**Hand-over note: swashplate servo for small RC helicopters**

The customer builds palm-sized single-cell helicopters. Each uses three sub-micro servos to tilt and lift the swashplate. The customer also sells the servos singly as spares, and wants one type for both uses: 300,000 a year.

**What it must do**
- Follow the receiver's pulse: 1,000 to 2,000 µs for 45° each way. Some mixers command up to 90° each way.
- Hold 0.15 kg on a link 3.2 mm from the output axis. Some owners use 4.8 mm instead, with 0.1 kg. The links have 0.6 mm wire ends.
- Give 10 mN·m at stall on 3.7 V, and turn at 1,000°/s against 4 mN·m.
- Allow the arm to be fitted after centring on the helicopter.

**What it must fit**
- The body drops through a 15 x 7 mm opening in the frame. Two 1.2 mm screws, 17.2 mm apart, hold it, with the output axis 4.8 mm in from one of them.
- Room at the frame: 23 mm along the screw line, 16 mm below the mounting face, and 11 mm above it with the arm and its screw fitted.
- Receiver socket: three ways at 1.25 mm pitch, up to 90 mm away.
- Supply: 3.7 to 5 V, at most 350 mA and 1.3 W per servo.

**Mass and cost**
- 1.9 g class. With lead and arm, 2.2 g is the limit.
- Factory cost packed: US$2.00 at most.

**Surroundings**
- -10 to 50 °C, dry.
- Rotor vibration of 0.04 g²/Hz.
- Drops from 1.5 m.

# The design

Sizes are in mm. X runs along the case toward the output, and Z runs up from the flat base.

**1. What the links ask of the output**

The held load is 0.15 kg x 9.81 x 3.2 = 4.7 mN·m, and 0.1 kg at 4.8 asks the same. The peak is 10 mN·m, and this sizes the teeth. A Ø4 x 10 coreless motor gives about 0.08 mN·m at stall on 3.7 V and 54,000 rpm unloaded. With 65% estimated for a greased train, the ratio must be at least 10 / (0.08 x 0.65) = 192. I take 203:1:
- stall: 0.08 x 203 x 0.65 = 10.6 mN·m
- speed unloaded: 54,000 / 203 x 6 = 1,600°/s
- speed against 4 mN·m: 1,600 x (1 - 4 / 10.6) = about 990°/s

A brushless motor with a magnetic angle sensor would wear less. It needs a three-phase driver and a sensor chip, which work against the US$2.00 aim. A brushed motor and a potentiometer do the job.

**2. Reaching 203:1 inside a 7 mm opening**

All shafts stand parallel, so every gear is a plain spur gear.

- *One pin between motor and output.* This gives four stages. A body 6.8 wide that fills the opening takes wheels of about 5.5. With module 0.2 kept for the last two stages they give 4.4 x 3.9 x 3.1 x 3.1, about 165:1. Even at 71% efficiency, with one mesh's loss less, that is 0.08 x 165 x 0.71 = 9.4 mN·m. It loses.
- *Two pins.* This gives five stages in a body only 6.2 wide: 26/10 x 31/9 x 30/10 x 22/8 x 22/8 = 203. The motor stands 7.95 from the output.

The third gear turns freely on the potentiometer's shaft, on the output axis, so that axis needs no pin of its own.

**3. Where the height goes**

The motor and the potentiometer hang under a gear deck, and the wheels stack above it. Only the motor needs the full depth, so it gets a round housing 4.6 below the base. Taking the whole base down would add about 0.06 g of wall: (39.4 - 17.9) x 0.5 x 4.6 = 49 mm³.

**4. Teeth that carry a stall**

The last mesh carries 10.6 / 2.2 = 4.8 N. Face widths grow from 0.5 in stage 2 to 2.75 in stage 5, and modules from 0.12 to 0.20. The last three stages have full-round roots. In stage 5 the nominal load is 4.8 / (2.75 x 0.2) = 8.7 MPa. With tooth form and notch I estimate 28 MPa in the pinion and 35 MPa in the wheel, still to be tested.

The six gears hold about 125 mm³. That is 0.16 g in plastic and over 1 g in brass, which would break the mass limit. So they are moulded:
- The first gear is acetal, because it runs fastest on its pin and its pinion is short.
- The output gear is acetal for its journal and its heavily loaded teeth.
- The motor pinion and the second to fourth gears are PA6, which flows more easily into thin sleeves round a bore.

**5. Pins and bearings**

The pins are hard stainless wire, Ø0.5 and Ø0.6. The first pin stands over the edge of the motor, so its seat in the deck is only 0.8 deep. A post in the top case holds another 3.1 of it. The middle pin passes between motor and potentiometer and sits 2.2 deep.

All bearings are plain and greased; ball bearings would spend the cost aim on a load of a few newtons. The output's Ø3.1 journal runs in the top case. Its lower bearing is the potentiometer's shaft in the deck.

**6. Three case sections, split across the axes**

A case split lengthwise would halve the seats of motor and middle pin and the output's bearing at the parting line. Splitting it at Z 3.8 and 9.9 lets every hole be moulded along its own axis, without slides. The upper seam is also the underside of the mounting ears.

Two 0.8 x 14 screws enter from opposite ends and opposite corners. Each passes through two sections and cuts its thread in the third. Pegs at the other two corners locate both covers. The cases are PA6 with 0.5 walls.

**7. End of travel and the arm**

The controller commands 90° at most. A lug on the output gear meets a pad in the top case at 105°, so a fault can't run the wiper off its 280° track. The horn is packed loose. It pushes onto 28 serrations, in steps of 12.9°, and a 1.0 x 3 screw holds it.

**8. Electronics and wires**

- The board lies flat under the potentiometer, whose three legs are soldered into it. A 10-bit converter reads 280 / 1,024 = 0.27° a count.
- The controller limits the motor's mean voltage to 3.7 V, because 5 V would raise the stall to about 14 mN·m.
- Before a reversal the controller shorts the motor through its bridge until it has almost stopped, which makes reversals a little slower. In a stall it cuts the drive to a third after one second. Both are firmware still to be written, and no servo ships without them.
- Two Ø0.25 wires run from the motor's tail up a duct beside it.
- The lead has three Ø0.6 cores. A tongue on the middle case pinches it in a slot of the bottom case, to keep a pull off the solder.

**Making 300,000 a year**
- Cases and horn: injection moulded in two-plate tools with edge gates. The cases' main outer walls have 0.5° of draft.
- Gears: micro-moulded in three-plate tools. Three gates in a ring keep the wheels round, and their scars lie in pockets. The motor pinion has one gate on its cap.
- Pins: cut from ground wire and tumbled.
- Board: two-layer FR4, 0.6 thick, with its components soldered on before assembly.
- Bought: motor, potentiometer, screws, lead and plug.

**Putting it together**
1. Press the pinion onto the motor, then the motor into the middle case from below. Press in the potentiometer.
2. Press both pins into the deck.
3. Grease and stack the second, first, third and fourth gears. Press the output gear onto the potentiometer's shaft, with an anvil under the shaft.
4. Fit the top case.
5. Solder the lead to the loose board. Fit the board over the legs, then solder the legs and the motor wires from the open underside.
6. Lay the lead in its slot, close the bottom case and drive both screws.
7. Set neutral and both ends through the lead. Pack the horn and its screw.

For service, both screws come out and the top case lifts off. The output gear must then be pulled off its shaft to reach the others.

**Check against the brief**

Two changes named below are still missing from the model that follows, and hold up its release: a stronger motor and a stronger fourth gear.

| Target | Verdict |
|---|---|
| 45° and 90° each way | Travel met, with stops at 105°; following the pulse to be tested once the firmware is written |
| 0.15 kg at 3.2, 0.1 kg at 4.8 | Met on torque, 4.7 of 10.6 mN·m, or of 9.5 when hot; winding heat to be tested |
| 10 mN·m at stall | 10.6 at room temperature. Missed at 50 °C: the copper's resistance rises about 12%, leaving about 9.5. The motor must give 0.092 mN·m at the same 54,000 rpm: 0.092 x 203 x 0.65 / 1.12 = 10.8 when hot. It may need a longer can, and its 12.1 at room temperature means working out the teeth again, the fourth gear's first |
| 1,000°/s against 4 mN·m | Missed by about 1%: 990 worked at room temperature, and less when hot. With the 0.092 mN·m motor it is 1,600 x (1 - 4 / 10.8) = 1,007 at 50 °C. That and the 10.8 rest on the estimated 65%, so the train's efficiency must be measured before the motor is ordered |
| Arm fitted after centring | Met: the loose horn goes on in steps of 12.9°, so within 6.4° of the wanted angle, and the transmitter's trim takes up the rest |
| Opening 15 x 7 | Met, 13.5 x 6.2 |
| 23 along the screw line | Met, 20.5 |
| 16 below, 11 above | Met, 14.5 and 9.8 |
| Screws, output position, links, plug | Met: 17.2 with Ø1.4 holes for the 1.2 screws, 4.8, Ø0.7 holes at 3.2 and 4.8 for the 0.6 wire, 1.25 pitch |
| Socket 90 away | Met, lead about 100 outside the case |
| 350 mA, 1.3 W | Met at stall, even at -10 °C, where the 24 Ω winding falls to about 21 Ω: 5 V / 21 Ω = 240 mA, 1.2 W. A reversal at full speed would add the motor's own 3.3 V and pass the limit for a moment, (5 + 3.3) / 21 = 400 mA. The controller therefore brakes the motor first, so that a reversal starts almost from rest and draws little more than the stall's 240 mA: to be tested. The stronger motor's winding, 18.4 Ω at -10 °C, takes 5 / 18.4 = 270 mA at stall, and 5 x 0.27 x 3.7 / 5 = 1.0 W on average under the 3.7 V limit |
| 2.2 g | About 1.9 g estimated; to be weighed |
| US$2.00 | Not costed. Served by the brushed motor, potentiometer, plain bearings, two case screws and tools without slides. Bought parts, mould cavities and assembly time at 300,000 a year must be priced before release |
| -10 to 50 °C, vibration, drop | To be tested, with the new motor and fourth gear |

**Trade-offs and open points**
- The fourth gear's pinion twists under load, which may raise its root stress to about 36 MPa at one end, or 36 x 12.1 / 10.6 = 41 MPa if the stronger motor drives the present teeth. Moist nylon yields near 30 MPa at 50 °C, so a long hot stall can damage it. The controller cuts the drive to a third after one second, which shortens that load but doesn't lower its peak. So the fourth gear must change: to a plastic that yields above that stress at 50 °C, or to larger teeth.
- There is no clutch, so a crash can strip teeth. Whether the customer takes that, or wants gear sets as spares, is still to be asked.
- Lost motion at the output is estimated at 1.4°, and 2.6° at worst. The customer must say how much the swashplate allows.
- Gear bores within 0.005 and pin positions within 0.025 are tight for moulding. Core pins must be corrected after the first shots.
- The recess for the base screw's head opens into the motor housing, so the case isn't sealed.

design.py (build123d, millimetres) builds the pieces and their assembly, and ends with product, the parts list, where each made piece names the folder of its shop programs. Its other words: bodies: what moves as one, the first standing still; joins: how the copies of a body hold; joints: a tree, each at 0 in the pose drawn; stops: copies that meet at the end of a range; couples: gears, screws, belts and cables; cables: drawn only; order: each copy with the way it comes from, and how far; show: about six seconds of the product at work; beside: lies by the product; part_of: the larger machine; yearly: how many are made in a year; spec: the ratings, loads, sizes and flows of such a product; drives: what moves each axis; tools: tool points with their payload; tolerances: datums, sizes and fits that matter, by piece. Part 1 of 2:

FILE: design.py
"""Sub-micro swashplate servo for RC helicopters, 1.9 g class, with its lead, plug, horn and horn screw."""

import math

from build123d import *


# The servo's own frame: X along the case toward the output, Y across it, Z up the output axis from the base.

# Case
LENGTH, WIDTH = 13.5, 6.2
LOWER_SEAM, UPPER_SEAM, TOP = 3.8, 9.9, 15.6
WALL, FLOOR = 0.5, 0.6
DRAFT = 0.5
CORNER_R, BASE_R, SEAM_BREAK = 0.3, 0.2, 0.06
POST_X, POST_Y, POST_R = 6.0, 2.3, 0.8  # corner posts
POSTS = [(sx * POST_X, sy * POST_Y) for sx in (1, -1) for sy in (1, -1)]
TOP_SCREW, BASE_SCREW = (POST_X, POST_Y), (-POST_X, -POST_Y)  # each ties all three sections
PEGS = [(-POST_X, POST_Y), (POST_X, -POST_Y)]  # on both covers, at the other two corners
PILOT_D, PEG_L, SCREW_HOLE_D, SCREW_GRIP = 0.64, 1.4, 0.85, 2.0
LEAD_IN = 0.1
PLAY, CLEAR = 0.03, 0.15  # between parts that don't run, and round each wheel
BORE_PLAY, SOCKET_PLAY, END_PLAY = 0.02, 0.01, 0.04  # of a gear on its pin, of a pin in the top case, and at each thrust face
CRUSH, CRUSH_RIB_R = 0.04, 0.2  # ribs and corners that yield as a piece is pressed in

# Top case
EAR_T, EAR_SPAN, EAR_SIDE, EAR_PITCH, EAR_HOLE_D, EAR_ROOT_R = 0.8, 20.5, 8.95, 17.2, 1.4, 0.2
EJECTOR_AT, EJECTOR_D, EJECTOR_DEPTH = (7.6, 1.9), 1.2, 0.03
CROWN_W, SHOULDER, SHOULDER_KNEE, SHOULDER_END, KNEE_R = 5.8, 15.35, 0.2, 14.2, 10
NOSE_X, NOSE_Z, NOSE_R = -5.75, 14.0, 3.5
STEP_X, STEP_TOP, STEP_R, GROOVE_W, GROOVE_Z = 0.7, 15.8, 0.6, 0.3, 15.5
BOSS_D, BOSS_H = 1.5, 0.25
RECESS_AT, RECESS_D, RECESS_DEPTH, PIP_D, PIP_H = (-0.5, 1.0), 1.5, 0.3, 0.6, 0.1  # a round recess with a pip in it, as on the base
SEAT_R = 0.69  # seat of the top screw
CEILING, VAULT, VAULT_X, VAULT_W, OUTPUT_ROOM_R = 15.0, 13.6, (-5.55, 6.1), 4.8, 2.5
PIN_POST_D, SOCKET_D, SOCKET_LEAD_IN, STOP_R, RIB_T = 1.05, 1.7, 0.15, 3.4, 0.5
THROW, TRAVEL = 90, 105  # each way: the most that the controller commands, and to the stops

# Middle case, inside
DECK_UNDER, DECK, SEATS = 7.0, 7.7, 5.2
PINION_HOLE_D, CORING_X = 1.7, (-2.2, 2.1)
THRUST_D, BOSS_FOOT_D, CRADLE_D, CRADLE_FLAT = (0.9, 1.2), 1.6, 1.7, 0.2  # under the first, second and third gear
LEDGES, LEDGE_Y, BOARD_PLAY = [(-1.4, -0.9), (5.0, 5.7)], 2.2, 0.05  # the board lies between these

# Bottom case
HOUSING_D, HOUSING_L, HOUSING_BORE = 5.1, 4.6, 4.14
DUCT_X, DUCT_W, DUCT_BLEND_R, HOUSING_EDGE_R = -1.1, 3.2, 0.8, 0.15
MOTOR_STOP_GAP = 0.4  # from the motor's axis to the rib under its cap
WINDOW_W, WINDOW_FOOT, WINDOW_HEAD, RELIEF_D = 1.0, 1.98, 2.2, 1.84
DIMPLE_AT, DIMPLE_D, DIMPLE_DEPTH = (0.6, 1.0), 1.4, 0.15
SLOT_W, SLOT_X, TONGUE_END = 2.1, 6.12, 0.95
TONGUE_X, DOVETAIL, PINCH = (6.22, 6.68), 35, 0.46  # the lead is squeezed by a fifth

# Gear train of 203 to 1, from the motor: module, teeth of the pinion, teeth of the wheel, the wheel's addendum in modules, face width
STAGES = [(0.12, 10, 26, 0.85, 0.65), (0.15, 9, 31, 0.8, 0.5), (0.15, 10, 30, 0.75, 0.65), (0.2, 8, 22, 0.75, 1.3), (0.2, 8, 22, 0.7, 2.75)]
# The contact ratios are 1.27 to 1.39, and stay over 1 with each centre distance 0.025 long and all play taken up
PRESSURE_ANGLE, TIP_LAND = 25, 0.25  # the pinions' land in modules
SHIFTS = [0.3, 0.3, 0.35, 0.28, 0.45]  # in modules; the last gives the nylon pinion a thicker tooth than the acetal wheel
BACKLASH, ROOT_GAP = 0.015, 0.03
LOADED_STAGES = (2, 3, 4)  # the last three, whose roots are full round
LOWEST_WHEEL, LAYER_GAP, COLLAR_H = 8.1, 0.3, 0.1  # the gap is wider than any two gears' end play
CENTRES = [m * (pinion + wheel) / 2 for m, pinion, wheel, _, _ in STAGES]
# The underside of each wheel. The first gear stands on its pinion, so that its wheel lies level with the third
LAYERS = [LOWEST_WHEEL + sum(stage[4] + LAYER_GAP for stage in STAGES[1:k]) for k in (2, 1, 2, 3, 4)]
FIRST_GEAR_TOP, GEAR_TOP = LAYERS[0] + STAGES[0][4], LAYERS[4] + STAGES[4][4]
PAD = GEAR_TOP + COLLAR_H + END_PLAY  # underside of the stop pad and the middle pin's socket
POST_FOOT = FIRST_GEAR_TOP + 2 * END_PLAY  # underside of the first pin's socket
GATES, GATE_POCKET_D, GATE_POCKET_DEPTH, GATE_RIM = 3, 0.55, 0.1, 0.25  # in a ring, so that the wheels shrink round
PIN_DS, PIN_LS, PIN_FLOORS, PIN_PRESS, PRESS = (0.5, 0.6), (5.5, 9.2), (7.25, 5.85), 0.03, 0.02  # first and middle pin
PINION_L, PINION_CAP, PINION_PRESS = 1.5, 0.3, 0.05  # the press is across the bore's flats
MOTOR_AT, OUTPUT_AT, FIRST_PIN_Y = (-4.15, 0), (3.8, 0), -0.7

# Output shaft and horn
SPLINE_D, SPLINE_ROOT, SPLINE_TEETH, SPLINE_TOP, SPLINE_CHAMFER = 3.1, 2.92, 28, 17.7, 0.15
TIP_D, TIP_L, JOURNAL_PLAY = 2.1, 0.5, 0.04
LUG_ANGLE, LUG_R, LUG_H = 36, 2.3, 0.7
HORN_PILOT_D, HORN_PILOT_L = 0.8, 3.9
HUB_D, HUB_H, ARM_W, ARM_T, ARM_TIP, ARM_BLEND_R = 4.2, 2.6, 2.0, 0.9, 6.3, 0.6
LINK_HOLES, LINK_HOLE_D, HORN_HOLE_D, HORN_FLOOR, HORN_MOUTH = (3.2, 4.8), 0.7, 1.15, 0.6, 0.35

# Bought units
MOTOR_D, MOTOR_L, MOTOR_CAP, MOTOR_SHAFT_D, MOTOR_SHAFT_OUT = 4.0, 10.0, 0.4, 0.5, 2.4
CAP_KEY_W, CAP_KEY_H = 0.55, 0.3
PINION_Z = DECK_UNDER + MOTOR_SHAFT_OUT + PINION_CAP - PINION_L
CAN_WALL, MAGNET_D, COIL_D, COIL_T, COIL_Z = 0.25, 2.7, 3.35, 0.22, (-8.6, -1.0)
POT_D, POT_H, POT_WALL, POT_TAB, POT_TAB_WAY = 4.7, 1.9, 0.4, (2.75, 0.8), 150
POT_SHAFT_D, POT_FLAT, POT_SHAFT_FOOT, POT_SHAFT_TOP = 0.6, 0.2, 5.3, 13.2
POT_LEG_X, POT_LEG_PITCH, POT_LEG_W, POT_TIP_W, POT_LEG_T = 3.55, 1.5, 0.6, 0.3, 0.15
TRACK_D, TRACK_W, TRACK_T, TRACK_ANGLE, WIPER_GAP = 3.6, 0.6, 0.1, 280, 0.01
SCREW_D, SCREW_L, SCREW_HEAD_D, SCREW_HEAD_H, SCREW_PITCH = 0.8, 14.0, 1.7, 0.6, 0.25
SCREW_HEAD_R, CROSS_L, CROSS_W, CROSS_DEPTH = 0.36, 1.1, 0.24, 0.45
HORN_SCREW_D, HORN_SCREW_L, FLANGE_D, FLANGE_T, HORN_SCREW_PITCH = 1.0, 3.0, 2.6, 0.25, 0.4
PLUG_PITCH, PLUG_L, PLUG_W, PLUG_T = 1.25, 4.0, 4.4, 2.0  # Molex PicoBlade 51021-0300
PLUG_FLANGE, PLUG_CAVITY, PLUG_AXIS = (5.5, 0.9, 2.8), (0.85, 3.5, 1.2), 1.0
PLUG_MOUTH, PLUG_BUMP_Y, PLUG_BUMP_H = (0.3, 0.8), (-3.4, -2.6, -2.1, -1.4), 0.25
LANCE_W, LANCE_SLIT, LANCE_Y = 0.6, 0.12, (-1.0, -2.6, -2.9, -3.4)  # root, tip, the slit's shoulder and its point
CONTACT_L, CONTACT_T = 3.2, 0.08

# Control board
BOARD_X, BOARD_W, BOARD_T, BOARD_Z, BOARD_NOTCH_R = (-1.9, 6.1), 5.06, 0.6, 3.15, 0.85
POT_HOLE_D, LEAD_HOLE_D, LEAD_PAD_X, LEAD_PAD_PITCH, MOTOR_PAD = 0.5, 0.4, 4.9, 1.0, (-1.1, 1.2)
POT_HOLES = [(POT_LEG_X, k * POT_LEG_PITCH) for k in (1, 0, -1)]
LEAD_HOLES = [(LEAD_PAD_X, k * LEAD_PAD_PITCH) for k in (1, 0, -1)]

CORE_D, MOTOR_WIRE_D = 0.6, 0.25
EXIT_R, EXIT_ANGLE, EXIT_RUN = 2.62, 50, 1.5  # the lead's bend between the board and the open
PLUG_AT, PLUG_TURN = (-15.7, -22.1), 13
HORN_AT, HORN_SCREW_AT = (17.0, -13.0), (20.0, -6.0)

BELOW = (Align.CENTER, Align.CENTER, Align.MAX)
ABOVE = (Align.CENTER, Align.CENTER, Align.MIN)


def polar(radius, degrees, centre=(0, 0)):
    return centre[0] + radius * math.cos(math.radians(degrees)), centre[1] + radius * math.sin(math.radians(degrees))


def bearing(a, b):
    return math.degrees(math.atan2(b[1] - a[1], b[0] - a[0]))


def onward(centre, distance, y):
    """The axis at that centre distance toward the output, on the line Y = y."""
    return centre[0] + math.sqrt(distance ** 2 - (y - centre[1]) ** 2), y


def between(a, to_a, b, to_b):
    """The axis that has both centre distances, on the +Y side."""
    span = math.dist(a, b)
    return polar(to_a, bearing(a, b) + math.degrees(math.acos((to_a ** 2 + span ** 2 - to_b ** 2) / (2 * to_a * span))), a)


FIRST_PIN = onward(MOTOR_AT, CENTRES[0], FIRST_PIN_Y)  # under the round boss
MIDDLE_PIN = between(FIRST_PIN, CENTRES[1], OUTPUT_AT, CENTRES[2])
PINS = [FIRST_PIN, MIDDLE_PIN]
AXES = [MOTOR_AT, FIRST_PIN, MIDDLE_PIN, OUTPUT_AT, MIDDLE_PIN, OUTPUT_AT]
WINDOW_WAY = bearing(MOTOR_AT, BASE_SCREW)


def level(z):
    return Plane.XY.offset(z)


def hanging(z):
    """A sketch plane that faces down; its y runs along -Y."""
    return Plane((0, 0, z), x_dir=(1, 0, 0), z_dir=(0, 0, -1))


def at_level(z, *points):
    return Locations(*[(x, y, z) for x, y in points])


def half_tooth(module, count, shift, r):
    """Half the angle that an involute tooth covers at that radius; under the base circle its flanks are radial."""
    alpha, involute = math.radians(PRESSURE_ANGLE), lambda a: math.tan(a) - a
    thickness = math.pi / 2 + 2 * shift * math.tan(alpha) - BACKLASH / module / 2
    return math.degrees(thickness / count + involute(alpha) - involute(math.acos(min(1, module * count / 2 * math.cos(alpha) / r))))


def pinion_radius(stage):
    """A pinion's teeth are as long as their land allows."""
    module, count, _, _, _ = STAGES[stage]
    tip_r = module * (count / 2 + 1 + SHIFTS[stage])
    while 2 * tip_r * math.radians(half_tooth(module, count, SHIFTS[stage], tip_r)) < TIP_LAND * module:
        tip_r -= module / 100
    return tip_r


def wheel_radius(stage):
    module, _, count, addendum, _ = STAGES[stage]
    return module * (count / 2 + addendum)


def pinion_root(stage):
    return CENTRES[stage] - wheel_radius(stage) - ROOT_GAP


def wheel_root(stage):
    return CENTRES[stage] - pinion_radius(stage) - ROOT_GAP


def base_radius(module, count):
    return module * count / 2 * math.cos(math.radians(PRESSURE_ANGLE))


def knee_radius(module, count, shift, root_r):
    """Where the root, one round that is tangent to both flanks of a gap, runs into them."""
    base_r, half_gap = base_radius(module, count), lambda r: math.radians(180 / count - half_tooth(module, count, shift, r))
    centre_r = root_r / (1 - math.sin(half_gap(base_r)))
    if centre_r * math.cos(half_gap(base_r)) < base_r:  # on the radial part of the flanks
        return centre_r * math.cos(half_gap(base_r))
    while root_r + base_r * half_gap(centre_r) - centre_r > module / 1000:
        centre_r = root_r + base_r * half_gap(centre_r)
    return math.hypot(base_r, math.sqrt(centre_r ** 2 - base_r ** 2) - (centre_r - root_r))


def teeth(module, count, shift, root_r, tip_r, full_round):
    """Involute spur teeth with round roots, the first on +X."""
    knee_r = knee_radius(module, count, shift, root_r) if full_round else root_r + ROOT_GAP
    foot_r = max(base_radius(module, count), knee_r)
    flank = [(r, half_tooth(module, count, shift, r)) for r in (foot_r, (foot_r + tip_r) / 2, tip_r)]
    foot, step, edges = flank[0][1], 360 / count, []
    for k in range(count):
        rise = [polar(r, k * step - half) for r, half in flank]
        fall = [polar(r, k * step + half) for r, half in reversed(flank)]
        root = [polar(knee_r, k * step + foot), polar(root_r, (k + 0.5) * step), polar(knee_r, (k + 1) * step - foot)]
        edges += [*(Edge.make_three_point_arc(*arc) for arc in (rise, fall, root)), Edge.make_line(rise[-1], fall[0])]
        if foot_r > knee_r:
            edges += [Edge.make_line(fall[-1], root[0]), Edge.make_line(root[-1], polar(foot_r, (k + 1) * step - foot))]
    return Face(Wire(edges))


def pinion_teeth(stage):
    module, count, _, _, _ = STAGES[stage]
    return teeth(module, count, SHIFTS[stage], pinion_root(stage), pinion_radius(stage), stage in LOADED_STAGES)


def wheel_teeth(stage):
    module, _, count, _, _ = STAGES[stage]
    return teeth(module, count, -SHIFTS[stage], wheel_root(stage), wheel_radius(stage), stage in LOADED_STAGES)


def serration(less=0.0):
    """Round ridges and flutes in turn."""
    step, mean = 180 / SPLINE_TEETH, ((SPLINE_D + SPLINE_ROOT) / 2 - less) / 2
    crests = [((SPLINE_ROOT if k % 2 else SPLINE_D) - less) / 2 for k in range(2 * SPLINE_TEETH)]
    return Face(Wire([Edge.make_three_point_arc(polar(mean, (k - 0.5) * step), polar(r, k * step), polar(mean, (k + 0.5) * step)) for k, r in enumerate(crests)]))


def sector(radius, middle, angle, centre=(0, 0)):
    rim = [polar(radius, middle + f * angle / 2, centre) for f in (-1, 0, 1)]
    return Face(Wire([Edge.make_line(centre, rim[0]), Edge.make_three_point_arc(*rim), Edge.make_line(rim[2], centre)]))


def room(x0=WALL - LENGTH / 2, x1=LENGTH / 2 - WALL, width=WIDTH - 2 * WALL, post=POST_R):
    """The inside of a case section, between its walls and corner posts."""
    with BuildSketch() as plan:
        with Locations(((x0 + x1) / 2, 0)):
            Rectangle(x1 - x0, width)
        with Locations(*POSTS):
            Circle(post, mode=Mode.SUBTRACT)
    return plan.face()


def seat(centre, d, between_ribs=0):
    """A round pocket whose four ribs grip a can of that diameter."""
    with BuildSketch() as plan, Locations(centre):
        Circle(d / 2 + CRUSH)
        with PolarLocations(d / 2 - CRUSH + CRUSH_RIB_R, 4, between_ribs + 45):
            Circle(CRUSH_RIB_R, mode=Mode.SUBTRACT)
    return plan.sketch


def pegs():
    """Hexagonal: the flats locate in the round hole, the corners grip."""
    with BuildSketch() as plan, Locations(*PEGS):
        RegularPolygon(PILOT_D / 2 + CRUSH, 6)
    return plan.sketch


def pilot_section(reach):
    """Half of the hole for a case screw that reaches so far in: clear at first, then its pilot, which ends in a point."""
    clear, pilot, start, end = SCREW_HOLE_D / 2, PILOT_D / 2, reach - SCREW_GRIP - LEAD_IN, reach + 2 * LEAD_IN
    mouth = [(clear, 0), (clear, start), (pilot, start + LEAD_IN)] if start > 0 else [(clear, 0), (pilot, LEAD_IN)]
    return Face(Wire.make_polygon([(0, 0), *mouth, (pilot, end), (0, end + pilot)]))


def ledges():
    with BuildSketch() as plan:
        for x0, x1 in LEDGES:
            with Locations(*[((x0 + x1) / 2, side * (LEDGE_Y + WALL / 2)) for side in (1, -1)]):
                Rectangle(x1 - x0, WALL)
    return plan.sketch


def housing_plan(less=0.0):
    """The motor housing with the duct for the motor's wires beside it."""
    with BuildSketch() as plan:
        with Locations(MOTOR_AT):
            Circle(HOUSING_D / 2 - less)
            Rectangle(DUCT_X - less - MOTOR_AT[0], DUCT_W - 2 * less, align=(Align.MIN, Align.CENTER))
        fillet(plan.vertices().filter_by_position(Axis.X, MOTOR_AT[0], DUCT_X - less - LEAD_IN), DUCT_BLEND_R + less)
    return plan.face()


def dovetail(x0, x1, less=0.0):
    """The lead's slot and its tongue widen inward, so that the lead can't push the tongue out."""
    inner, outer = (SLOT_W / 2 - less + (LENGTH / 2 - x) * math.tan(math.radians(DOVETAIL)) for x in (x0, x1))
    return Face(Wire.make_polygon([(x0, -inner), (x1, -outer), (x1, outer), (x0, inner)]))


def window_plane():
    """Through the motor's axis and the base screw: x runs outward, y along Z."""
    return Plane((*MOTOR_AT, 0), x_dir=polar(1, WINDOW_WAY), z_dir=polar(1, WINDOW_WAY - 90))


def gate_ring(stage):
    """Where a wheel's gates lie, each in a pocket that keeps its scar under the face."""
    return [polar(wheel_root(stage) - GATE_RIM - GATE_POCKET_D / 2, k * 360 / GATES) for k in range(GATES)]


def make_top_case():
    half = LENGTH / 2
    with BuildPart() as case:
        with BuildSketch(level(UPPER_SEAM)):
            RectangleRounded(LENGTH, WIDTH, CORNER_R)
        extrude(amount=STEP_TOP - UPPER_SEAM, taper=DRAFT)
        # Side outline: the rounded nose over the motor, the groove, and the step at the shaft
        end = half - (STEP_TOP - UPPER_SEAM) * math.tan(math.radians(DRAFT))
        with BuildSketch(Plane.XZ):
            with BuildLine():
                RadiusArc((-half, NOSE_Z), (NOSE_X, TOP), NOSE_R)
                Polyline((NOSE_X, TOP), (STEP_X - GROOVE_W, TOP), (STEP_X - GROOVE_W / 2, GROOVE_Z), (STEP_X, GROOVE_Z), (STEP_X, STEP_TOP + 1), (-half, STEP_TOP + 1), (-half, NOSE_Z))
            make_face()
            with BuildLine():
                RadiusArc((end - STEP_R, STEP_TOP), (half, STEP_TOP - STEP_R), STEP_R + WALL / 2)
                Polyline((half, STEP_TOP - STEP_R), (half, STEP_TOP + 1), (end - STEP_R, STEP_TOP + 1), (end - STEP_R, STEP_TOP))
            make_face()
        extrude(amount=WIDTH, both=True, mode=Mode.SUBTRACT)
        # The shoulder along each side falls away toward the output end
        with BuildSketch(Plane.XZ.offset(CROWN_W / 2), Plane.XZ.offset(-CROWN_W / 2 - WALL)) as shoulder:
            Polygon((-half, SHOULDER), (SHOULDER_KNEE, SHOULDER), (half, SHOULDER_END), (half, STEP_TOP + 1), (-half, STEP_TOP + 1), align=None)
            fillet(shoulder.vertices().sort_by_distance((SHOULDER_KNEE, SHOULDER, 0))[0], KNEE_R)
        extrude(amount=WALL, mode=Mode.SUBTRACT)
        with at_level(VAULT, TOP_SCREW):
            Cylinder(SEAT_R, STEP_TOP - VAULT, align=ABOVE)
        with at_level(TOP, FIRST_PIN):
            Cylinder(BOSS_D / 2, BOSS_H, align=ABOVE)
        chamfer(case.edges().group_by(Axis.Z)[-1], SEAM_BREAK)
        # Ears
        with BuildSketch(level(UPPER_SEAM)):
            with BuildLine():
                ThreePointArc((EAR_SIDE, -WIDTH / 2), (EAR_SPAN / 2, 0), (EAR_SIDE, WIDTH / 2))
                Line((EAR_SIDE, WIDTH / 2), (-EAR_SIDE, WIDTH / 2))
                ThreePointArc((-EAR_SIDE, WIDTH / 2), (-EAR_SPAN / 2, 0), (-EAR_SIDE, -WIDTH / 2))
                Line((-EAR_SIDE, -WIDTH / 2), (EAR_SIDE, -WIDTH / 2))
            make_face()
        extrude(amount=EAR_T, taper=DRAFT)
        with BuildSketch(Plane.XZ):
            with Locations((0, UPPER_SEAM + EAR_T)):
                Rectangle(LENGTH + 2 * EAR_ROOT_R, EAR_ROOT_R, align=(Align.CENTER, Align.MIN))
            with Locations(*[(side * (half + EAR_ROOT_R), UPPER_SEAM + EAR_T + EAR_ROOT_R) for side in (1, -1)]):
                Circle(EAR_ROOT_R, mode=Mode.SUBTRACT)
        extrude(amount=WIDTH / 2 - 1.5 * CORNER_R, both=True)
        with at_level(UPPER_SEAM, (EAR_PITCH / 2, 0), (-EAR_PITCH / 2, 0)):
            Cylinder(EAR_HOLE_D / 2, EAR_T, align=ABOVE, mode=Mode.SUBTRACT)
        with Locations((0, 0, UPPER_SEAM)), GridLocations(2 * EJECTOR_AT[0], 2 * EJECTOR_AT[1], 2, 2):
            Cylinder(EJECTOR_D / 2, EJECTOR_DEPTH, align=ABOVE, mode=Mode.SUBTRACT)
        # Gear room, narrower under the crown
        extrude(level(UPPER_SEAM) * room(), amount=VAULT - UPPER_SEAM, taper=DRAFT, mode=Mode.SUBTRACT)
        extrude(level(VAULT) * room(*VAULT_X, VAULT_W, POST_R + LEAD_IN), amount=CEILING - VAULT, taper=DRAFT, mode=Mode.SUBTRACT)
        with BuildSketch(level(UPPER_SEAM)), Locations(OUTPUT_AT):
            Circle(OUTPUT_ROOM_R)
        extrude(amount=CEILING - UPPER_SEAM, taper=DRAFT, mode=Mode.SUBTRACT)
        # The pad that stops the output gear's lug holds the middle pin's socket, and backs the recess
        with BuildSketch(level(PAD)):
            add(sector(STOP_R, 180, 360 - 2 * TRAVEL - LUG_ANGLE, OUTPUT_AT))
            Rectangle(LENGTH, VAULT_W + WALL, mode=Mode.INTERSECT)
            with Locations(MIDDLE_PIN):
                Circle(SOCKET_D / 2)
            with Locations(RECESS_AT):
                Circle(RECESS_D / 2 + WALL / 2)
        extrude(amount=CEILING - PAD)
        # A post under the round boss, ribbed to the wall, takes the first pin and keeps its gear down
        with BuildSketch(level(POST_FOOT)), Locations(FIRST_PIN):
            Circle(PIN_POST_D / 2)
        extrude(amount=CEILING - POST_FOOT, taper=-DRAFT)
        with BuildSketch(hanging(CEILING)), Locations((FIRST_PIN[0], -FIRST_PIN[1])):
            Rectangle(RIB_T, CROWN_W / 2 - LEAD_IN + FIRST_PIN[1], align=(Align.CENTER, Align.MIN))
        extrude(amount=CEILING - UPPER_SEAM - CLEAR, taper=DRAFT)
        # The output's bearing
        with at_level(PAD, OUTPUT_AT):
            Cylinder((SPLINE_D + JOURNAL_PLAY) / 2, STEP_TOP - PAD, align=ABOVE, mode=Mode.SUBTRACT)
            Cylinder(SPLINE_D / 2 + LEAD_IN, CEILING - PAD, align=ABOVE, mode=Mode.SUBTRACT)
        with at_level(CEILING, OUTPUT_AT):
            Cone(SPLINE_D / 2 + LEAD_IN, SPLINE_D / 2, LEAD_IN, align=ABOVE, mode=Mode.SUBTRACT)
        # Each pin is shut in at both ends
        for pin, d, length, floor, mouth in zip(PINS, PIN_DS, PIN_LS, PIN_FLOORS, (POST_FOOT, PAD)):
            with at_level(mouth, pin):
                Cylinder((d + SOCKET_PLAY) / 2, floor + length + CLEAR - mouth, align=ABOVE, mode=Mode.SUBTRACT)
                Cone(d / 2 + SOCKET_LEAD_IN, d / 2, SOCKET_LEAD_IN, align=ABOVE, mode=Mode.SUBTRACT)
        with at_level(TOP, RECESS_AT):
            Cylinder(RECESS_D / 2, RECESS_DEPTH, align=BELOW, mode=Mode.SUBTRACT)
        with at_level(TOP - RECESS_DEPTH, RECESS_AT):
            Cone(PIP_D / 2 + PIP_H, PIP_D / 2, PIP_H, align=ABOVE)
        # The top screw passes through; the base screw cuts its thread in the opposite corner
        with at_level(UPPER_SEAM, TOP_SCREW):
            Cylinder(SCREW_HOLE_D / 2, STEP_TOP - UPPER_SEAM, align=ABOVE, mode=Mode.SUBTRACT)
        with BuildSketch(Plane.XZ.offset(-BASE_SCREW[1])), Locations((BASE_SCREW[0], UPPER_SEAM)):
            add(pilot_section(SCREW_L - UPPER_SEAM))
        revolve(axis=Axis((*BASE_SCREW, 0), (0, 0, 1)), mode=Mode.SUBTRACT)
        extrude(level(UPPER_SEAM) * pegs(), amount=-PEG_L)
        chamfer(case.edges().group_by(Axis.Z)[0], LEAD_IN)
    return case.part


def make_middle_case():
    with BuildPart() as case:
        with BuildSketch(hanging(UPPER_SEAM)):
            RectangleRounded(LENGTH, WIDTH, CORNER_R)
        extrude(amount=UPPER_SEAM - LOWER_SEAM, taper=DRAFT)
        chamfer(case.edges().group_by(Axis.Z)[0] + case.edges().group_by(Axis.Z)[-1], SEAM_BREAK)
        # Gear deck, with a boss round each pin
        extrude(hanging(UPPER_SEAM) * room(), amount=UPPER_SEAM - DECK, taper=DRAFT, mode=Mode.SUBTRACT)
        for stage in (1, 2):  # the walls are eased beside the second and the third wheel
            with at_level(LAYERS[stage] - LAYER_GAP, AXES[stage + 1]):
                Cylinder(wheel_radius(stage) + CLEAR, UPPER_SEAM, align=ABOVE, mode=Mode.SUBTRACT)
        boss_top = LOWEST_WHEEL - END_PLAY
        for pin, d in zip(PINS, THRUST_D):
            with at_level(DECK, pin):
                Cone(BOSS_FOOT_D / 2, d / 2, boss_top - DECK, align=ABOVE)
        # The cradle under the third gear is open toward the second wheel; it takes the push on the horn
        with BuildSketch(level(DECK)), Locations(OUTPUT_AT):
            Circle(CRADLE_D / 2)
            with Locations((-CRADLE_FLAT, 0)):
                Rectangle(CRADLE_D, CRADLE_D, align=(Align.MAX, Align.CENTER), mode=Mode.SUBTRACT)
        extrude(amount=LAYERS[2] - END_PLAY - DECK)
        # Board room, and over it the seats of motor and potentiometer; the ledges run up to the deck
        extrude(level(LOWER_SEAM) * room(x1=TONGUE_X[0], width=WIDTH - 2 * WALL - LEAD_IN), amount=SEATS - LOWER_SEAM, taper=DRAFT, mode=Mode.SUBTRACT)
        extrude(level(LOWER_SEAM) * ledges(), amount=SEATS - LOWER_SEAM)
        with BuildSketch(level(SEATS)):
            with Locations((sum(CORING_X) / 2, 0)):
                Rectangle(CORING_X[1] - CORING_X[0], VAULT_W + LEAD_IN)
            add(ledges(), mode=Mode.SUBTRACT)
            with Locations(MOTOR_AT):
                Circle(MOTOR_D / 2 + WALL, mode=Mode.SUBTRACT)
            with Locations(MIDDLE_PIN):
                Circle(BOSS_FOOT_D / 2, mode=Mode.SUBTRACT)
            with Locations(Location(OUTPUT_AT, POT_TAB_WAY)):
                Circle(POT_D / 2 + WALL, mode=Mode.SUBTRACT)
                Rectangle(POT_TAB[0] + WALL, POT_TAB[1] + 2 * WALL, align=(Align.MIN, Align.CENTER), mode=Mode.SUBTRACT)
            add([seat(MOTOR_AT, MOTOR_D), seat(OUTPUT_AT, POT_D, POT_TAB_WAY)])
        extrude(amount=DECK_UNDER - SEATS, mode=Mode.SUBTRACT)
        # The slot for the potentiometer's tab narrows to the tab's own width
        with BuildSketch(level(SEATS)), Locations(Location(OUTPUT_AT, POT_TAB_WAY)):
            Rectangle(POT_TAB[0] + 2 * LEAD_IN, POT_TAB[1] + 2 * LEAD_IN, align=(Align.MIN, Align.CENTER))
        extrude(amount=DECK_UNDER - SEATS, taper=math.degrees(math.atan2(LEAD_IN, DECK_UNDER - SEATS)), mode=Mode.SUBTRACT)
        for centre, d in ((MOTOR_AT, MOTOR_D), (OUTPUT_AT, POT_D)):
            with at_level(SEATS, centre):
                Cylinder(d / 2 + CRUSH, SEATS - LOWER_SEAM, align=BELOW, mode=Mode.SUBTRACT)
                Cone(d / 2 + CRUSH, d / 2 - 2 * CRUSH, 4 * LEAD_IN, align=ABOVE, mode=Mode.SUBTRACT)
        # Holes in the deck
        with at_level(DECK, MOTOR_AT):
            Hole(PINION_HOLE_D / 2)
        with at_level(DECK_UNDER, OUTPUT_AT):
            Hole((POT_SHAFT_D + BORE_PLAY) / 2)
            Cone(POT_SHAFT_D / 2 + LEAD_IN, POT_SHAFT_D / 2, LEAD_IN, align=ABOVE, mode=Mode.SUBTRACT)
        for pin, d, floor in zip(PINS, PIN_DS, PIN_FLOORS):
            with at_level(boss_top, pin):
                Cylinder((d - PIN_PRESS) / 2, boss_top - floor, align=BELOW, mode=Mode.SUBTRACT)
                Cone(d / 2 - LEAD_IN / 2, d / 2 + LEAD_IN / 2, LEAD_IN, align=BELOW, mode=Mode.SUBTRACT)
        # The screws pass through two corners, the pegs grip in the other two
        with at_level(UPPER_SEAM, TOP_SCREW, BASE_SCREW):
            Hole(SCREW_HOLE_D / 2)
        with at_level(UPPER_SEAM, *PEGS):
            Hole(PILOT_D / 2)
        # The tongue closes the slot in the bottom case; its slanted foot pinches the lead against the slot's edge
        extrude(hanging(LOWER_SEAM + SEAM_BREAK) * dovetail(*TONGUE_X, PLAY), amount=LOWER_SEAM + SEAM_BREAK - TONGUE_END, taper=DRAFT)
        with BuildSketch(Plane.XZ):
            with Locations(Location(polar(PINCH, EXIT_ANGLE, (SLOT_X, FLOOR)), EXIT_ANGLE - 90)):
                Rectangle(2 * SLOT_W, SLOT_W, align=(Align.CENTER, Align.MAX))
        extrude(amount=SLOT_W, both=True, mode=Mode.SUBTRACT)
    return case.part


def make_bottom_case():
    well = FLOOR - HOUSING_L
    with BuildPart() as case:
        with BuildSketch(hanging(LOWER_SEAM)):
            RectangleRounded(LENGTH, WIDTH, CORNER_R)
        extrude(amount=LOWER_SEAM, taper=DRAFT)
        fillet(case.edges().group_by(Axis.Z)[0], BASE_R)
        extrude(hanging(FLOOR / 2) * housing_plan(), amount=HOUSING_L + FLOOR / 2, taper=DRAFT)
        fillet(case.edges().group_by(Axis.Z)[0], HOUSING_EDGE_R)
        with at_level(0, DIMPLE_AT):
            Cylinder(DIMPLE_D / 2, DIMPLE_DEPTH, align=ABOVE, mode=Mode.SUBTRACT)
        with at_level(DIMPLE_DEPTH, DIMPLE_AT):
            Cone(PIP_D / 2, PIP_D / 2 + PIP_H, PIP_H, align=BELOW)
        # Board room with its ledges, and the motor's well
        extrude(hanging(LOWER_SEAM) * room(), amount=LOWER_SEAM - FLOOR, taper=DRAFT, mode=Mode.SUBTRACT)
        extrude(level(FLOOR) * ledges(), amount=BOARD_Z - BOARD_PLAY - FLOOR)
        extrude(hanging(FLOOR) * housing_plan((HOUSING_D - HOUSING_BORE) / 2), amount=FLOOR - well, taper=DRAFT, mode=Mode.SUBTRACT)
        # A rib under the motor's cap keeps it from sliding out of mesh
        with BuildSketch(level(well)):
            with Locations((MOTOR_AT[0] - MOTOR_STOP_GAP, 0)):
                Rectangle(HOUSING_D / 2 - WALL / 2 - MOTOR_STOP_GAP, RIB_T, align=(Align.MAX, Align.CENTER))
        extrude(amount=DECK_UNDER - MOTOR_L - CLEAR - well, taper=DRAFT)
        # The way for the base screw's head opens a window on the motor
        with at_level(0, BASE_SCREW):
            Cone(RELIEF_D / 2 + LEAD_IN / 2, RELIEF_D / 2, HOUSING_L, align=BELOW, mode=Mode.SUBTRACT)
        with BuildSketch(window_plane()):
            Polygon((WINDOW_FOOT, -HOUSING_L), (HOUSING_D / 2 + WALL, -HOUSING_L), (HOUSING_D / 2 + WALL, 0), (WINDOW_HEAD, 0), (WINDOW_HEAD, LOWER_SEAM),
                    (WINDOW_FOOT - WALL, LOWER_SEAM), (WINDOW_FOOT - WALL, well), (WINDOW_FOOT, well), align=None)
        extrude(amount=WINDOW_W / 2, both=True, mode=Mode.SUBTRACT)
        # The lead leaves by a slot at the base's corner
        with BuildSketch(hanging(LOWER_SEAM)):
            with Locations((SLOT_X, 0)):
                Rectangle(2 * (LENGTH / 2 - SLOT_X), SLOT_W, align=(Align.MIN, Align.CENTER))
        extrude(amount=LOWER_SEAM, taper=DRAFT, mode=Mode.SUBTRACT)
        extrude(hanging(LOWER_SEAM) * dovetail(SLOT_X, LENGTH / 2), amount=LOWER_SEAM - FLOOR, taper=DRAFT, mode=Mode.SUBTRACT)
        # The base screw passes through; the top screw cuts its thread in the opposite corner
        with at_level(LOWER_SEAM, BASE_SCREW):
            Cylinder(SCREW_HOLE_D / 2, LOWER_SEAM, align=BELOW, mode=Mode.SUBTRACT)
        with BuildSketch(Plane.XZ.offset(-TOP_SCREW[1])), Locations(Location((TOP_SCREW[0], LOWER_SEAM), 180)):
            add(pilot_section(SCREW_L - STEP_TOP + LOWER_SEAM))
        revolve(axis=Axis((*TOP_SCREW, 0), (0, 0, 1)), mode=Mode.SUBTRACT)
        extrude(level(LOWER_SEAM) * pegs(), amount=PEG_L)
        chamfer(case.edges().group_by(Axis.Z)[-1], LEAD_IN)
    return case.part


def make_motor_pinion():
    with BuildPart() as pinion:
        extrude(pinion_teeth(0), amount=PINION_L, dir=(0, 0, 1))
        # The flats of a hexagonal bore yield onto the motor's smooth shaft, and its corners take what they shed
        with BuildSketch():
            RegularPolygon((MOTOR_SHAFT_D - PINION_PRESS) / 2, 6, major_radius=False, rotation=30)
        extrude(amount=PINION_L - PINION_CAP, mode=Mode.SUBTRACT)  # the shaft's end stops on the cap
        Cone(MOTOR_SHAFT_D / 2 + CRUSH, MOTOR_SHAFT_D / 2 - CRUSH, LEAD_IN, align=ABOVE, mode=Mode.SUBTRACT)
    return pinion.part


def compound_gear(stage, shaft, length, collar=COLLAR_H):
    """The wheel of one stage with the pinion of the next on it; a round collar keeps the teeth's ends off the thrust face."""
    bore = (shaft + BORE_PLAY) / 2
    with BuildPart() as gear:
        extrude(wheel_teeth(stage), amount=STAGES[stage][4], dir=(0, 0, 1))
        extrude(pinion_teeth(stage + 1), amount=length - collar, dir=(0, 0, 1))
        Cylinder(pinion_root(stage + 1) - BORE_PLAY, length, align=ABOVE)
        Hole(bore)
        Cone(bore + LEAD_IN, bore, LEAD_IN, align=ABOVE, mode=Mode.SUBTRACT)
        with Locations((0, 0, length)):
            Cone(bore, bore + LEAD_IN / 2, LEAD_IN / 2, align=BELOW, mode=Mode.SUBTRACT)
        with Locations(*gate_ring(stage)):
            Cylinder(GATE_POCKET_D / 2, GATE_POCKET_DEPTH, align=ABOVE, mode=Mode.SUBTRACT)
    return gear.part


def make_first_gear():
    """Its boss is narrower than its pinion's root, so it needs no collar."""
    return compound_gear(0, PIN_DS[0], FIRST_GEAR_TOP - LOWEST_WHEEL, collar=0)


def make_second_gear():
    return compound_gear(1, PIN_DS[1], LAYERS[3] - END_PLAY - LAYERS[1])


def make_third_gear():
    return compound_gear(2, POT_SHAFT_D, LAYERS[4] - 2 * END_PLAY - LAYERS[2])


def make_fourth_gear():
    return compound_gear(3, PIN_DS[1], PAD - END_PLAY - LAYERS[3])


def make_output_gear():
    face, journal, spline = STAGES[4][4], STEP_TOP - LAYERS[4], SPLINE_TOP - LAYERS[4]
    with BuildPart() as gear:
        extrude(wheel_teeth(4), amount=face, dir=(0, 0, 1))
        extrude(level(face) * sector(LUG_R, 0, LUG_ANGLE), amount=LUG_H, dir=(0, 0, 1))  # stop lug
        Cylinder(SPLINE_D / 2, journal, align=ABOVE)
        extrude(level(journal) * serration(), amount=spline - journal, dir=(0, 0, 1))
        with BuildSketch(Plane.XZ), Locations((SPLINE_D / 2, spline)):
            Polygon((-SPLINE_CHAMFER, 0), (LEAD_IN, -SPLINE_CHAMFER - LEAD_IN), (LEAD_IN, 0), align=None)
        revolve(axis=Axis.Z, mode=Mode.SUBTRACT)
        with Locations((0, 0, spline)):
            Cone(TIP_D / 2 + LEAD_IN, TIP_D / 2 - LEAD_IN, TIP_L, align=ABOVE)
        with Locations((0, 0, spline + TIP_L)):
            CounterSinkHole(HORN_PILOT_D / 2, HORN_SCREW_D / 2, HORN_PILOT_L)
        # The potentiometer's shaft stops on the floor of a blind hole, whose flat drives it
        with BuildSketch():
            Circle((POT_SHAFT_D - PRESS) / 2)
            with Locations((POT_FLAT - PRESS / 2, 0)):
                Rectangle(POT_SHAFT_D, POT_SHAFT_D, align=(Align.MIN, Align.CENTER), mode=Mode.SUBTRACT)
        extrude(amount=POT_SHAFT_TOP - LAYERS[4], mode=Mode.SUBTRACT)
        Cone(POT_SHAFT_D / 2 + LEAD_IN / 2, POT_FLAT - LEAD_IN / 2, POT_SHAFT_D / 2 - POT_FLAT + LEAD_IN, align=ABOVE, mode=Mode.SUBTRACT)
        with Locations(*gate_ring(4)):
            Cylinder(GATE_POCKET_D / 2, GATE_POCKET_DEPTH, align=ABOVE, mode=Mode.SUBTRACT)
    return gear.part


def steel_pin(d, length):
    with BuildPart() as pin:
        Cylinder(d / 2, length, align=ABOVE)
        chamfer(pin.edges().filter_by(GeomType.CIRCLE), LEAD_IN / 2)
    return pin.part


def make_gear_pin():
    return steel_pin(PIN_DS[0], PIN_LS[0])


def make_middle_pin():
    return steel_pin(PIN_DS[1], PIN_LS[1])


def make_horn():
    with BuildPart() as horn:
        with BuildSketch() as plan:
            Circle(HUB_D / 2)
            with Locations((ARM_TIP / 2, 0)):
                SlotOverall(ARM_TIP, ARM_W)
            fillet(plan.vertices().filter_by_position(Axis.X, 0, HUB_D / 2), ARM_BLEND_R)
        extrude(amount=ARM_T)
        with BuildSketch(level(ARM_T)):
            Circle(HUB_D / 2)
        extrude(amount=HUB_H - ARM_T, taper=DRAFT)
        # The socket pushes tight onto the output spline, 28 teeth on 3.1, and its mouth centres it
        extrude(level(HORN_FLOOR + TIP_L) * serration(PRESS), amount=HUB_H, dir=(0, 0, 1), mode=Mode.SUBTRACT)
        with Locations((0, 0, HUB_H)):
            Cone(SPLINE_ROOT / 2 - LEAD_IN, SPLINE_ROOT / 2 + HORN_MOUTH, HORN_MOUTH + LEAD_IN, align=BELOW, mode=Mode.SUBTRACT)
        with Locations((0, 0, HORN_FLOOR)):
            Cone(TIP_D / 2, TIP_D / 2 + 2 * LEAD_IN, TIP_L, align=ABOVE, mode=Mode.SUBTRACT)
        Hole(HORN_HOLE_D / 2)
        with Locations(*[(x, 0) for x in LINK_HOLES]):
            Hole(LINK_HOLE_D / 2)
    return horn.part


def make_control_board():
    with BuildPart() as board:
        with BuildSketch():
            with Locations((sum(BOARD_X) / 2, 0)):
                Rectangle(BOARD_X[1] - BOARD_X[0], BOARD_W)
            with Locations(*POSTS):
                Circle(BOARD_NOTCH_R, mode=Mode.SUBTRACT)
            with Locations(*POT_HOLES):
                Circle(POT_HOLE_D / 2, mode=Mode.SUBTRACT)
            with Locations(*LEAD_HOLES):
                Circle(LEAD_HOLE_D / 2, mode=Mode.SUBTRACT)
        extrude(amount=BOARD_T)
    return board.part


def make_motor_can():
    """Drawn can with its front bearing and the magnet inside the coil; z = 0 is the front face."""
    with BuildPart() as can:
        Cylinder(MOTOR_D / 2, MOTOR_L - MOTOR_CAP, align=BELOW)
        fillet(can.edges().group_by(Axis.Z)[-1], BASE_R)
        with Locations((0, 0, -2 * CAN_WALL)):
            Cylinder(MOTOR_D / 2 - CAN_WALL, MOTOR_L, align=BELOW, mode=Mode.SUBTRACT)
            Cylinder(MAGNET_D / 2, -COIL_Z[0] - 4 * CAN_WALL, align=BELOW)
        Hole((MOTOR_SHAFT_D + BORE_PLAY) / 2)
        with Locations((0, 0, MOTOR_CAP - MOTOR_L)):  # the notch for the end cap's key
            Box(MOTOR_D, CAP_KEY_W, CAP_KEY_H, align=(Align.MIN, Align.CENTER, Align.MIN), mode=Mode.SUBTRACT)
    return can.part


def make_motor_end_cap():
    with BuildPart() as cap:
        Cylinder(MOTOR_D / 2 - PLAY, MOTOR_CAP, align=ABOVE)
        Cylinder(MOTOR_D / 2 - CAN_WALL, 2 * MOTOR_CAP, align=ABOVE)
        with BuildSketch(level(MOTOR_CAP)):
            Circle(MOTOR_D / 2 - PLAY)
            Rectangle(MOTOR_D, CAP_KEY_W, align=(Align.MIN, Align.CENTER), mode=Mode.INTERSECT)
        extrude(amount=CAP_KEY_H)
        with Locations((0, 0, 2 * MOTOR_CAP)):
            Hole((MOTOR_SHAFT_D + BORE_PLAY) / 2, MOTOR_CAP)
    return cap.part


def make_motor_rotor():
    """Shaft, commutator disc and the hollow winding."""
    with BuildPart() as rotor:
        with Locations((0, 0, COIL_Z[0] - CAN_WALL)):
            Cylinder(COIL_D / 2, COIL_Z[1] - COIL_Z[0] + CAN_WALL, align=ABOVE)
        with Locations((0, 0, COIL_Z[0])):
            Cylinder(COIL_D / 2 - COIL_T, MOTOR_L, align=ABOVE, mode=Mode.SUBTRACT)
        with Locations((0, 0, MOTOR_SHAFT_OUT)):
            Cylinder(MOTOR_SHAFT_D / 2, MOTOR_SHAFT_OUT + MOTOR_L - MOTOR_CAP - PLAY, align=BELOW)
        chamfer(rotor.edges().group_by(Axis.Z)[-1], LEAD_IN / 2)
    return rotor.part


def make_potentiometer_body():
    """An open cup that the gear deck covers; z = 0 is its rim."""
    with BuildPart() as body:
        with BuildSketch():
            Circle(POT_D / 2)
            with Locations(Location((0, 0), POT_TAB_WAY)):
                Rectangle(*POT_TAB, align=(Align.MIN, Align.CENTER))
        extrude(amount=-POT_H)
        Cylinder(POT_D / 2 - POT_WALL, POT_H / 2, align=BELOW, mode=Mode.SUBTRACT)
        Hole((POT_SHAFT_D + PLAY) / 2)  # the shaft is free to sink, so no push on it reaches the cup or the board
    return body.part


def make_potentiometer_track():
    with BuildPart() as track:
        with BuildSketch():
            add(sector(TRACK_D / 2, 0, TRACK_ANGLE))
            Circle(TRACK_D / 2 - TRACK_W, mode=Mode.SUBTRACT)
        extrude(amount=TRACK_T)
    return track.part


def make_potentiometer_leg():
    """Its shoulder sets the board's height."""
    shoulder = DECK_UNDER - POT_H - BOARD_Z - BOARD_T
    with BuildPart() as leg:
        Box(POT_LEG_T, POT_LEG_W, shoulder, align=BELOW)
        with Locations((0, 0, -shoulder)):
            Box(POT_LEG_T, POT_TIP_W, BOARD_T + POT_WALL, align=BELOW)
    return leg.part


def make_potentiometer_shaft():
    """Shaft with its drive flat, the wiper's carrier and the wiper, whose spring holds the carrier up to the deck; z = 0 is the body's rim."""
    track = TRACK_T - POT_H / 2
    with BuildPart() as shaft:
        with Locations((0, 0, POT_SHAFT_FOOT - DECK_UNDER)):
            Cylinder(POT_SHAFT_D / 2, POT_SHAFT_TOP - POT_SHAFT_FOOT, align=ABOVE)
        chamfer(shaft.edges().group_by(Axis.Z)[-1], LEAD_IN / 2)
        with Locations((POT_FLAT, 0, LAYERS[4] - COLLAR_H - DECK_UNDER)):
            Box(POT_SHAFT_D, POT_SHAFT_D, POT_SHAFT_TOP, align=(Align.MIN, Align.CENTER, Align.MIN), mode=Mode.SUBTRACT)
        with Locations((0, 0, -WIPER_GAP)):
            Cylinder(TRACK_D / 2 - TRACK_W, POT_WALL, align=BELOW)
        with BuildSketch(Plane.XZ):
            root, tip = TRACK_D / 2 - 2 * TRACK_W, (TRACK_D - TRACK_W) / 2
            Polygon((root, -POT_WALL), (tip, track + WIPER_GAP), (tip + TRACK_T, track + TRACK_T), (root, 1.5 * TRACK_T - POT_WALL), align=None)
        extrude(amount=TRACK_W / 2, both=True)
    return shaft.part


def tapping_screw(d, length, point, flange=0.0):
    """Pan head with a cross recess; z = 0 is the face under the head."""
    with BuildPart() as screw:
        Cylinder(SCREW_HEAD_D / 2, flange + SCREW_HEAD_H, align=ABOVE)
        fillet(screw.edges().group_by(Axis.Z)[-1], SCREW_HEAD_R)
        if flange:
            Cylinder(FLANGE_D / 2, flange, align=ABOVE)
        Cylinder(d / 2, length - point, align=BELOW)
        with Locations((0, 0, point - length)):
            Cone(LEAD_IN, d / 2, point, align=BELOW)
        top = flange + SCREW_HEAD_H
        with BuildSketch(Plane.XZ, Plane.YZ):
            Polygon((-LEAD_IN, top - CROSS_DEPTH), (LEAD_IN, top - CROSS_DEPTH), (CROSS_L / 2, top), (-CROSS_L / 2, top), align=None)
        extrude(amount=CROSS_W / 2, both=True, mode=Mode.SUBTRACT)
    return screw.part

def make_case_screw():
    return tapping_screw(SCREW_D, SCREW_L, SCREW_D / 2)


def make_horn_screw():
    return tapping_screw(HORN_SCREW_D, HORN_SCREW_L, HORN_SCREW_D, FLANGE_T)


def make_plug_housing():
    """The wires come in at y = 0, the mating face looks to -y, and the lances lie underneath."""
    rear, (cavity_w, cavity_l, cavity_h) = (Align.CENTER, Align.MAX, Align.MIN), PLUG_CAVITY
    with BuildPart() as plug:
        Box(PLUG_W, PLUG_L, PLUG_T, align=rear)
        chamfer(plug.edges().group_by(Axis.Y)[0], 2 * LEAD_IN)
        with BuildSketch(Plane.XZ):
            RectangleRounded(PLUG_FLANGE[0], PLUG_FLANGE[2], 2 * LEAD_IN, align=(Align.CENTER, Align.MIN))
        extrude(amount=PLUG_FLANGE[1])
        # Friction bump on top
        with BuildSketch(Plane.YZ):
            Polygon(*[(y, PLUG_T + up * PLUG_BUMP_H) for y, up in zip(PLUG_BUMP_Y, (0, 1, 1, 0))][::-1], align=None)
        extrude(amount=PLUG_PITCH, both=True)
        with Locations((0, 0, PLUG_AXIS)), GridLocations(PLUG_PITCH, 0, 3, 1):
            Box(cavity_w, cavity_l, cavity_h, align=(Align.CENTER, Align.MAX, Align.CENTER), mode=Mode.SUBTRACT)
            Box(PLUG_MOUTH[0], PLUG_L, PLUG_MOUTH[1], align=(Align.CENTER, Align.MAX, Align.CENTER), mode=Mode.SUBTRACT)
        # A slit round each lance
        with BuildSketch():
            (root, tip, shoulder, point), inner, outer = LANCE_Y, LANCE_W / 2, LANCE_W / 2 + LANCE_SLIT
            with GridLocations(PLUG_PITCH, 0, 3, 1):
                Polygon((-outer, root), (-outer, shoulder), (0, point), (outer, shoulder), (outer, root), (inner, root), (inner, tip), (-inner, tip), (-inner, root), align=None)
        extrude(amount=PLUG_AXIS, mode=Mode.SUBTRACT)
    return plug.part


def make_crimp_contact():
    """A folded channel: crimp at y = 0, open for the blade at the front."""
    cavity_w, _, cavity_h = PLUG_CAVITY
    with BuildPart() as contact:
        with BuildSketch(Plane.XZ):
            Rectangle(cavity_w, cavity_h)
            with Locations((0, CONTACT_T)):
                Rectangle(cavity_w - 2 * CONTACT_T, cavity_h, mode=Mode.SUBTRACT)
        extrude(amount=CONTACT_L)
        with BuildSketch(Plane.XZ.offset(CONTACT_L / 3)):
            Rectangle(cavity_w - CONTACT_T, cavity_h - CONTACT_T)
        extrude(amount=CONTACT_L / 4)
    return contact.part


LYING = Location((0, 0, WIDTH / 2), (90, 0, 0))
PLUG_PLACE = Location(PLUG_AT, PLUG_TURN)
UP, DOWN = [0, -1, 0], [0, 1, 0]


def world(x, y, z):
    return [x, -z, y + WIDTH / 2]


def mesh_angles():
    """How far each gear stands turned, so that its pinion's teeth lie in the gaps of the next wheel."""
    angles = [0.0]
    for stage in reversed(range(len(STAGES))):
        _, pinion, wheel, _, _ = STAGES[stage]
        line = bearing(AXES[stage + 1], AXES[stage])
        angles.insert(0, line + 180 - (0.5 - (line - angles[0]) * wheel / 360 % 1) * 360 / pinion)
    return angles


def placed(point, z, turn=0.0):
    return LYING * Location((*point, z), turn)


def gear_place(k):
    """The first gear lies wheel up, the others wheel down."""
    return placed(AXES[k], [PINION_Z, FIRST_GEAR_TOP, *LAYERS[1:]][k], mesh_angles()[k]) * Rot(180 if k == 1 else 0, 0, 0)


RIBBON = [(7.8, 3.0, 3.3, 5), (7.3, 7.2, 3.8, 24), (6.4, 12.2, 4.0, 50), (5.1, 17.8, 4.0, 60), (4.2, 23.4, 4.0, 25), (2.6, 28.5, 4.0, -5),
          (-1.3, 33.2, 3.5, -15), (-6.5, 35.1, 3.0, -20), (-11.8, 33.4, 2.5, -35), (-16.0, 28.9, 2.0, -50), (-17.9, 23.1, 1.5, -65),
          (-18.4, 15.3, 1.2, -75), (-18.1, 5.7, 1.0, -85), (-18.0, -2.1, 1.0, -85), (-18.2, -8.7, 1.0, -80), (-17.8, -14.6, 1.0, -80), (-17.1, -18.2, 1.0, -90)]


def core(k, finish):
    """One core of the ribbon, from its hole in the board to its crimp; k is 1, 0 or -1 across the ribbon."""
    sin, cos = math.sin(math.radians(EXIT_ANGLE)), math.cos(math.radians(EXIT_ANGLE))
    x, z, y = LEAD_PAD_X + EXIT_R * (1 - cos), BOARD_Z - EXIT_R * sin, k * CORE_D
    way = [[world(LEAD_PAD_X, k * LEAD_PAD_PITCH, BOARD_Z), DOWN], [world(x, y, z), [sin, cos, 0]],
           [world(x + EXIT_RUN * sin, y, z - EXIT_RUN * cos), [sin, cos, 0]]]
    mouth, inward = PLUG_PLACE * Pos(-k * PLUG_PITCH, 0, PLUG_AXIS), Vector(*polar(1, PLUG_TURN - 90))
    line = [Vector(RIBBON[0][0], 0, RIBBON[0][2]), *(Vector(row[:3]) for row in RIBBON), Vector(*PLUG_AT, PLUG_AXIS)]
    for before, here, after, row in zip(line, line[1:], line[2:], RIBBON):
        along = ((after - here).normalized() + (here - before).normalized()).normalized()
        left, roll = Vector(0, 0, 1).cross(along).normalized(), math.radians(row[3])
        way.append([list(here + (along.cross(left) * math.cos(roll) + left * math.sin(roll)) * y), list(along)])
    way += [[list(mouth.position), list(inward)], [list(mouth.position + inward * (CONTACT_L / 3 + PLUG_CAVITY[1] - CONTACT_L)), list(inward)]]
    return {"d": CORE_D, "finish": finish, "through": [["case", *point] for point in way]}


def motor_wire(side, finish):
    """From the motor's end cap, round the bottom of the well and up the duct to its pad."""
    rear, duct, y = DECK_UNDER - MOTOR_L, MOTOR_AT[0] + (MOTOR_D + MOTOR_WIRE_D + LEAD_IN) / 2, side * WALL
    bend = 3 * MOTOR_WIRE_D + PLAY
    way = [[world(duct - 2 * bend, y, rear), DOWN], [world(duct - bend, y, rear - bend), [1, 0, 0]], [world(duct, y, rear), UP],
           [world(duct, y, FLOOR - LEAD_IN), UP], [world(MOTOR_PAD[0], side * MOTOR_PAD[1], BOARD_Z), UP]]
    return {"d": MOTOR_WIRE_D, "finish": finish, "through": [["case", *point] for point in way]}


if __name__ == "__main__":
    screw, leg, contact = make_case_screw(), make_potentiometer_leg(), make_crimp_contact()
    lean = math.atan2(FLANGE_D / 2 - HORN_SCREW_D / 2, HORN_SCREW_L - HORN_SCREW_D)
    assembly = Compound(children=[
        LYING * make_middle_case(),  # Middle case-1
        LYING * make_top_case(),  # Top case-1
        LYING * make_bottom_case(),  # Bottom case-1
        placed(TOP_SCREW, STEP_TOP, 30) * screw,  # Case screw-1
        placed(BASE_SCREW, 0) * Rot(180, 0, 0) * screw,  # Case screw-2
        placed(FIRST_PIN, PIN_FLOORS[0]) * make_gear_pin(),  # Gear pin-1
        placed(MIDDLE_PIN, PIN_FLOORS[1]) * make_middle_pin(),  # Middle pin-1
        placed(MOTOR_AT, DECK_UNDER, WINDOW_WAY) * make_motor_can(),  # Motor can-1
        placed(MOTOR_AT, DECK_UNDER - MOTOR_L, WINDOW_WAY) * make_motor_end_cap(),  # Motor end cap-1
        placed(MOTOR_AT, DECK_UNDER) * make_motor_rotor(),  # Motor rotor-1
        gear_place(0) * make_motor_pinion(),  # Motor pinion-1
        gear_place(1) * make_first_gear(),  # First gear-1
        gear_place(2) * make_second_gear(),  # Second gear-1
        gear_place(3) * make_third_gear(),  # Third gear-1
        gear_place(4) * make_fourth_gear(),  # Fourth gear-1
        gear_place(5) * make_output_gear(),  # Output gear-1
        placed(OUTPUT_AT, DECK_UNDER) * make_potentiometer_body(),  # Potentiometer body-1
        placed(OUTPUT_AT, DECK_UNDER - POT_H / 2) * make_potentiometer_track(),  # Potentiometer track-1
        *[placed(point, DECK_UNDER - POT_H) * leg for point in POT_HOLES],  # Potentiometer leg
        placed(OUTPUT_AT, DECK_UNDER) * make_potentiometer_shaft(),  # Potentiometer shaft-1
        placed((0, 0), BOARD_Z) * make_control_board(),  # Control board-1
        PLUG_PLACE * make_plug_housing(),  # Plug housing-1
        *[PLUG_PLACE * Pos(k * PLUG_PITCH, CONTACT_L - PLUG_CAVITY[1], PLUG_AXIS) * contact for k in (-1, 0, 1)],  # Crimp contact
        Location(HORN_AT, 15) * make_horn(),  # Horn-1
        Pos(*HORN_SCREW_AT, FLANGE_D / 2 * math.cos(lean)) * Rot(0, 90 - math.degrees(lean), 0) * make_horn_screw(),  # Horn screw-1
    ])

# The winding: (3.7 V - 15 mA x 24 ohm) / 5655 rad/s = 0.59 mN m an ampere; stalled, 151 mA pass it, the bridge and the lead, and give 0.08 mN m
MOTOR = "coreless motor 4 x 10, shaft 0.5, 3.7 V, 24 ohm, 54000 rpm and 15 mA unloaded, 0.08 mN m at stall"
POT = "servo potentiometer 4.7 mm, 5k linear, 280 degrees, hardened steel shaft 0.6 with flat"
PLUG = "3-way plug, 1.25 mm pitch, with crimp contacts (Molex 51021-0300 and 50058), 1 A"
GEARS = ["Motor pinion", "First gear", "Second gear", "Third gear", "Fourth gear", "Output gear"]
SHAFTS = ["motor", "first gear", "second gear", "third gear", "fourth gear", "output"]
POSITION, BORE_BAND, SEAT_BAND = 0.025, [-0.005, 0.005], [-0.01, 0.01]
POT_COPIES = ["Potentiometer body-1", "Potentiometer track-1", "Potentiometer shaft-1", *[f"Potentiometer leg-{k}" for k in (1, 2, 3)]]


def made(name, material, finish):
    return {name: {"folder": name.lower().replace(" ", "_"), "material": material, "finish": finish}}


def thread(d, pitch, length):
    return [{"male": True, "d": d, "pitch": -pitch, "from": [0, 0, 0], "to": [0, 0, -length]}]


product = {
    "name": "Sub-micro servo for RC helicopters",
    "yearly": 300000,
    "part_of": "RC helicopter",
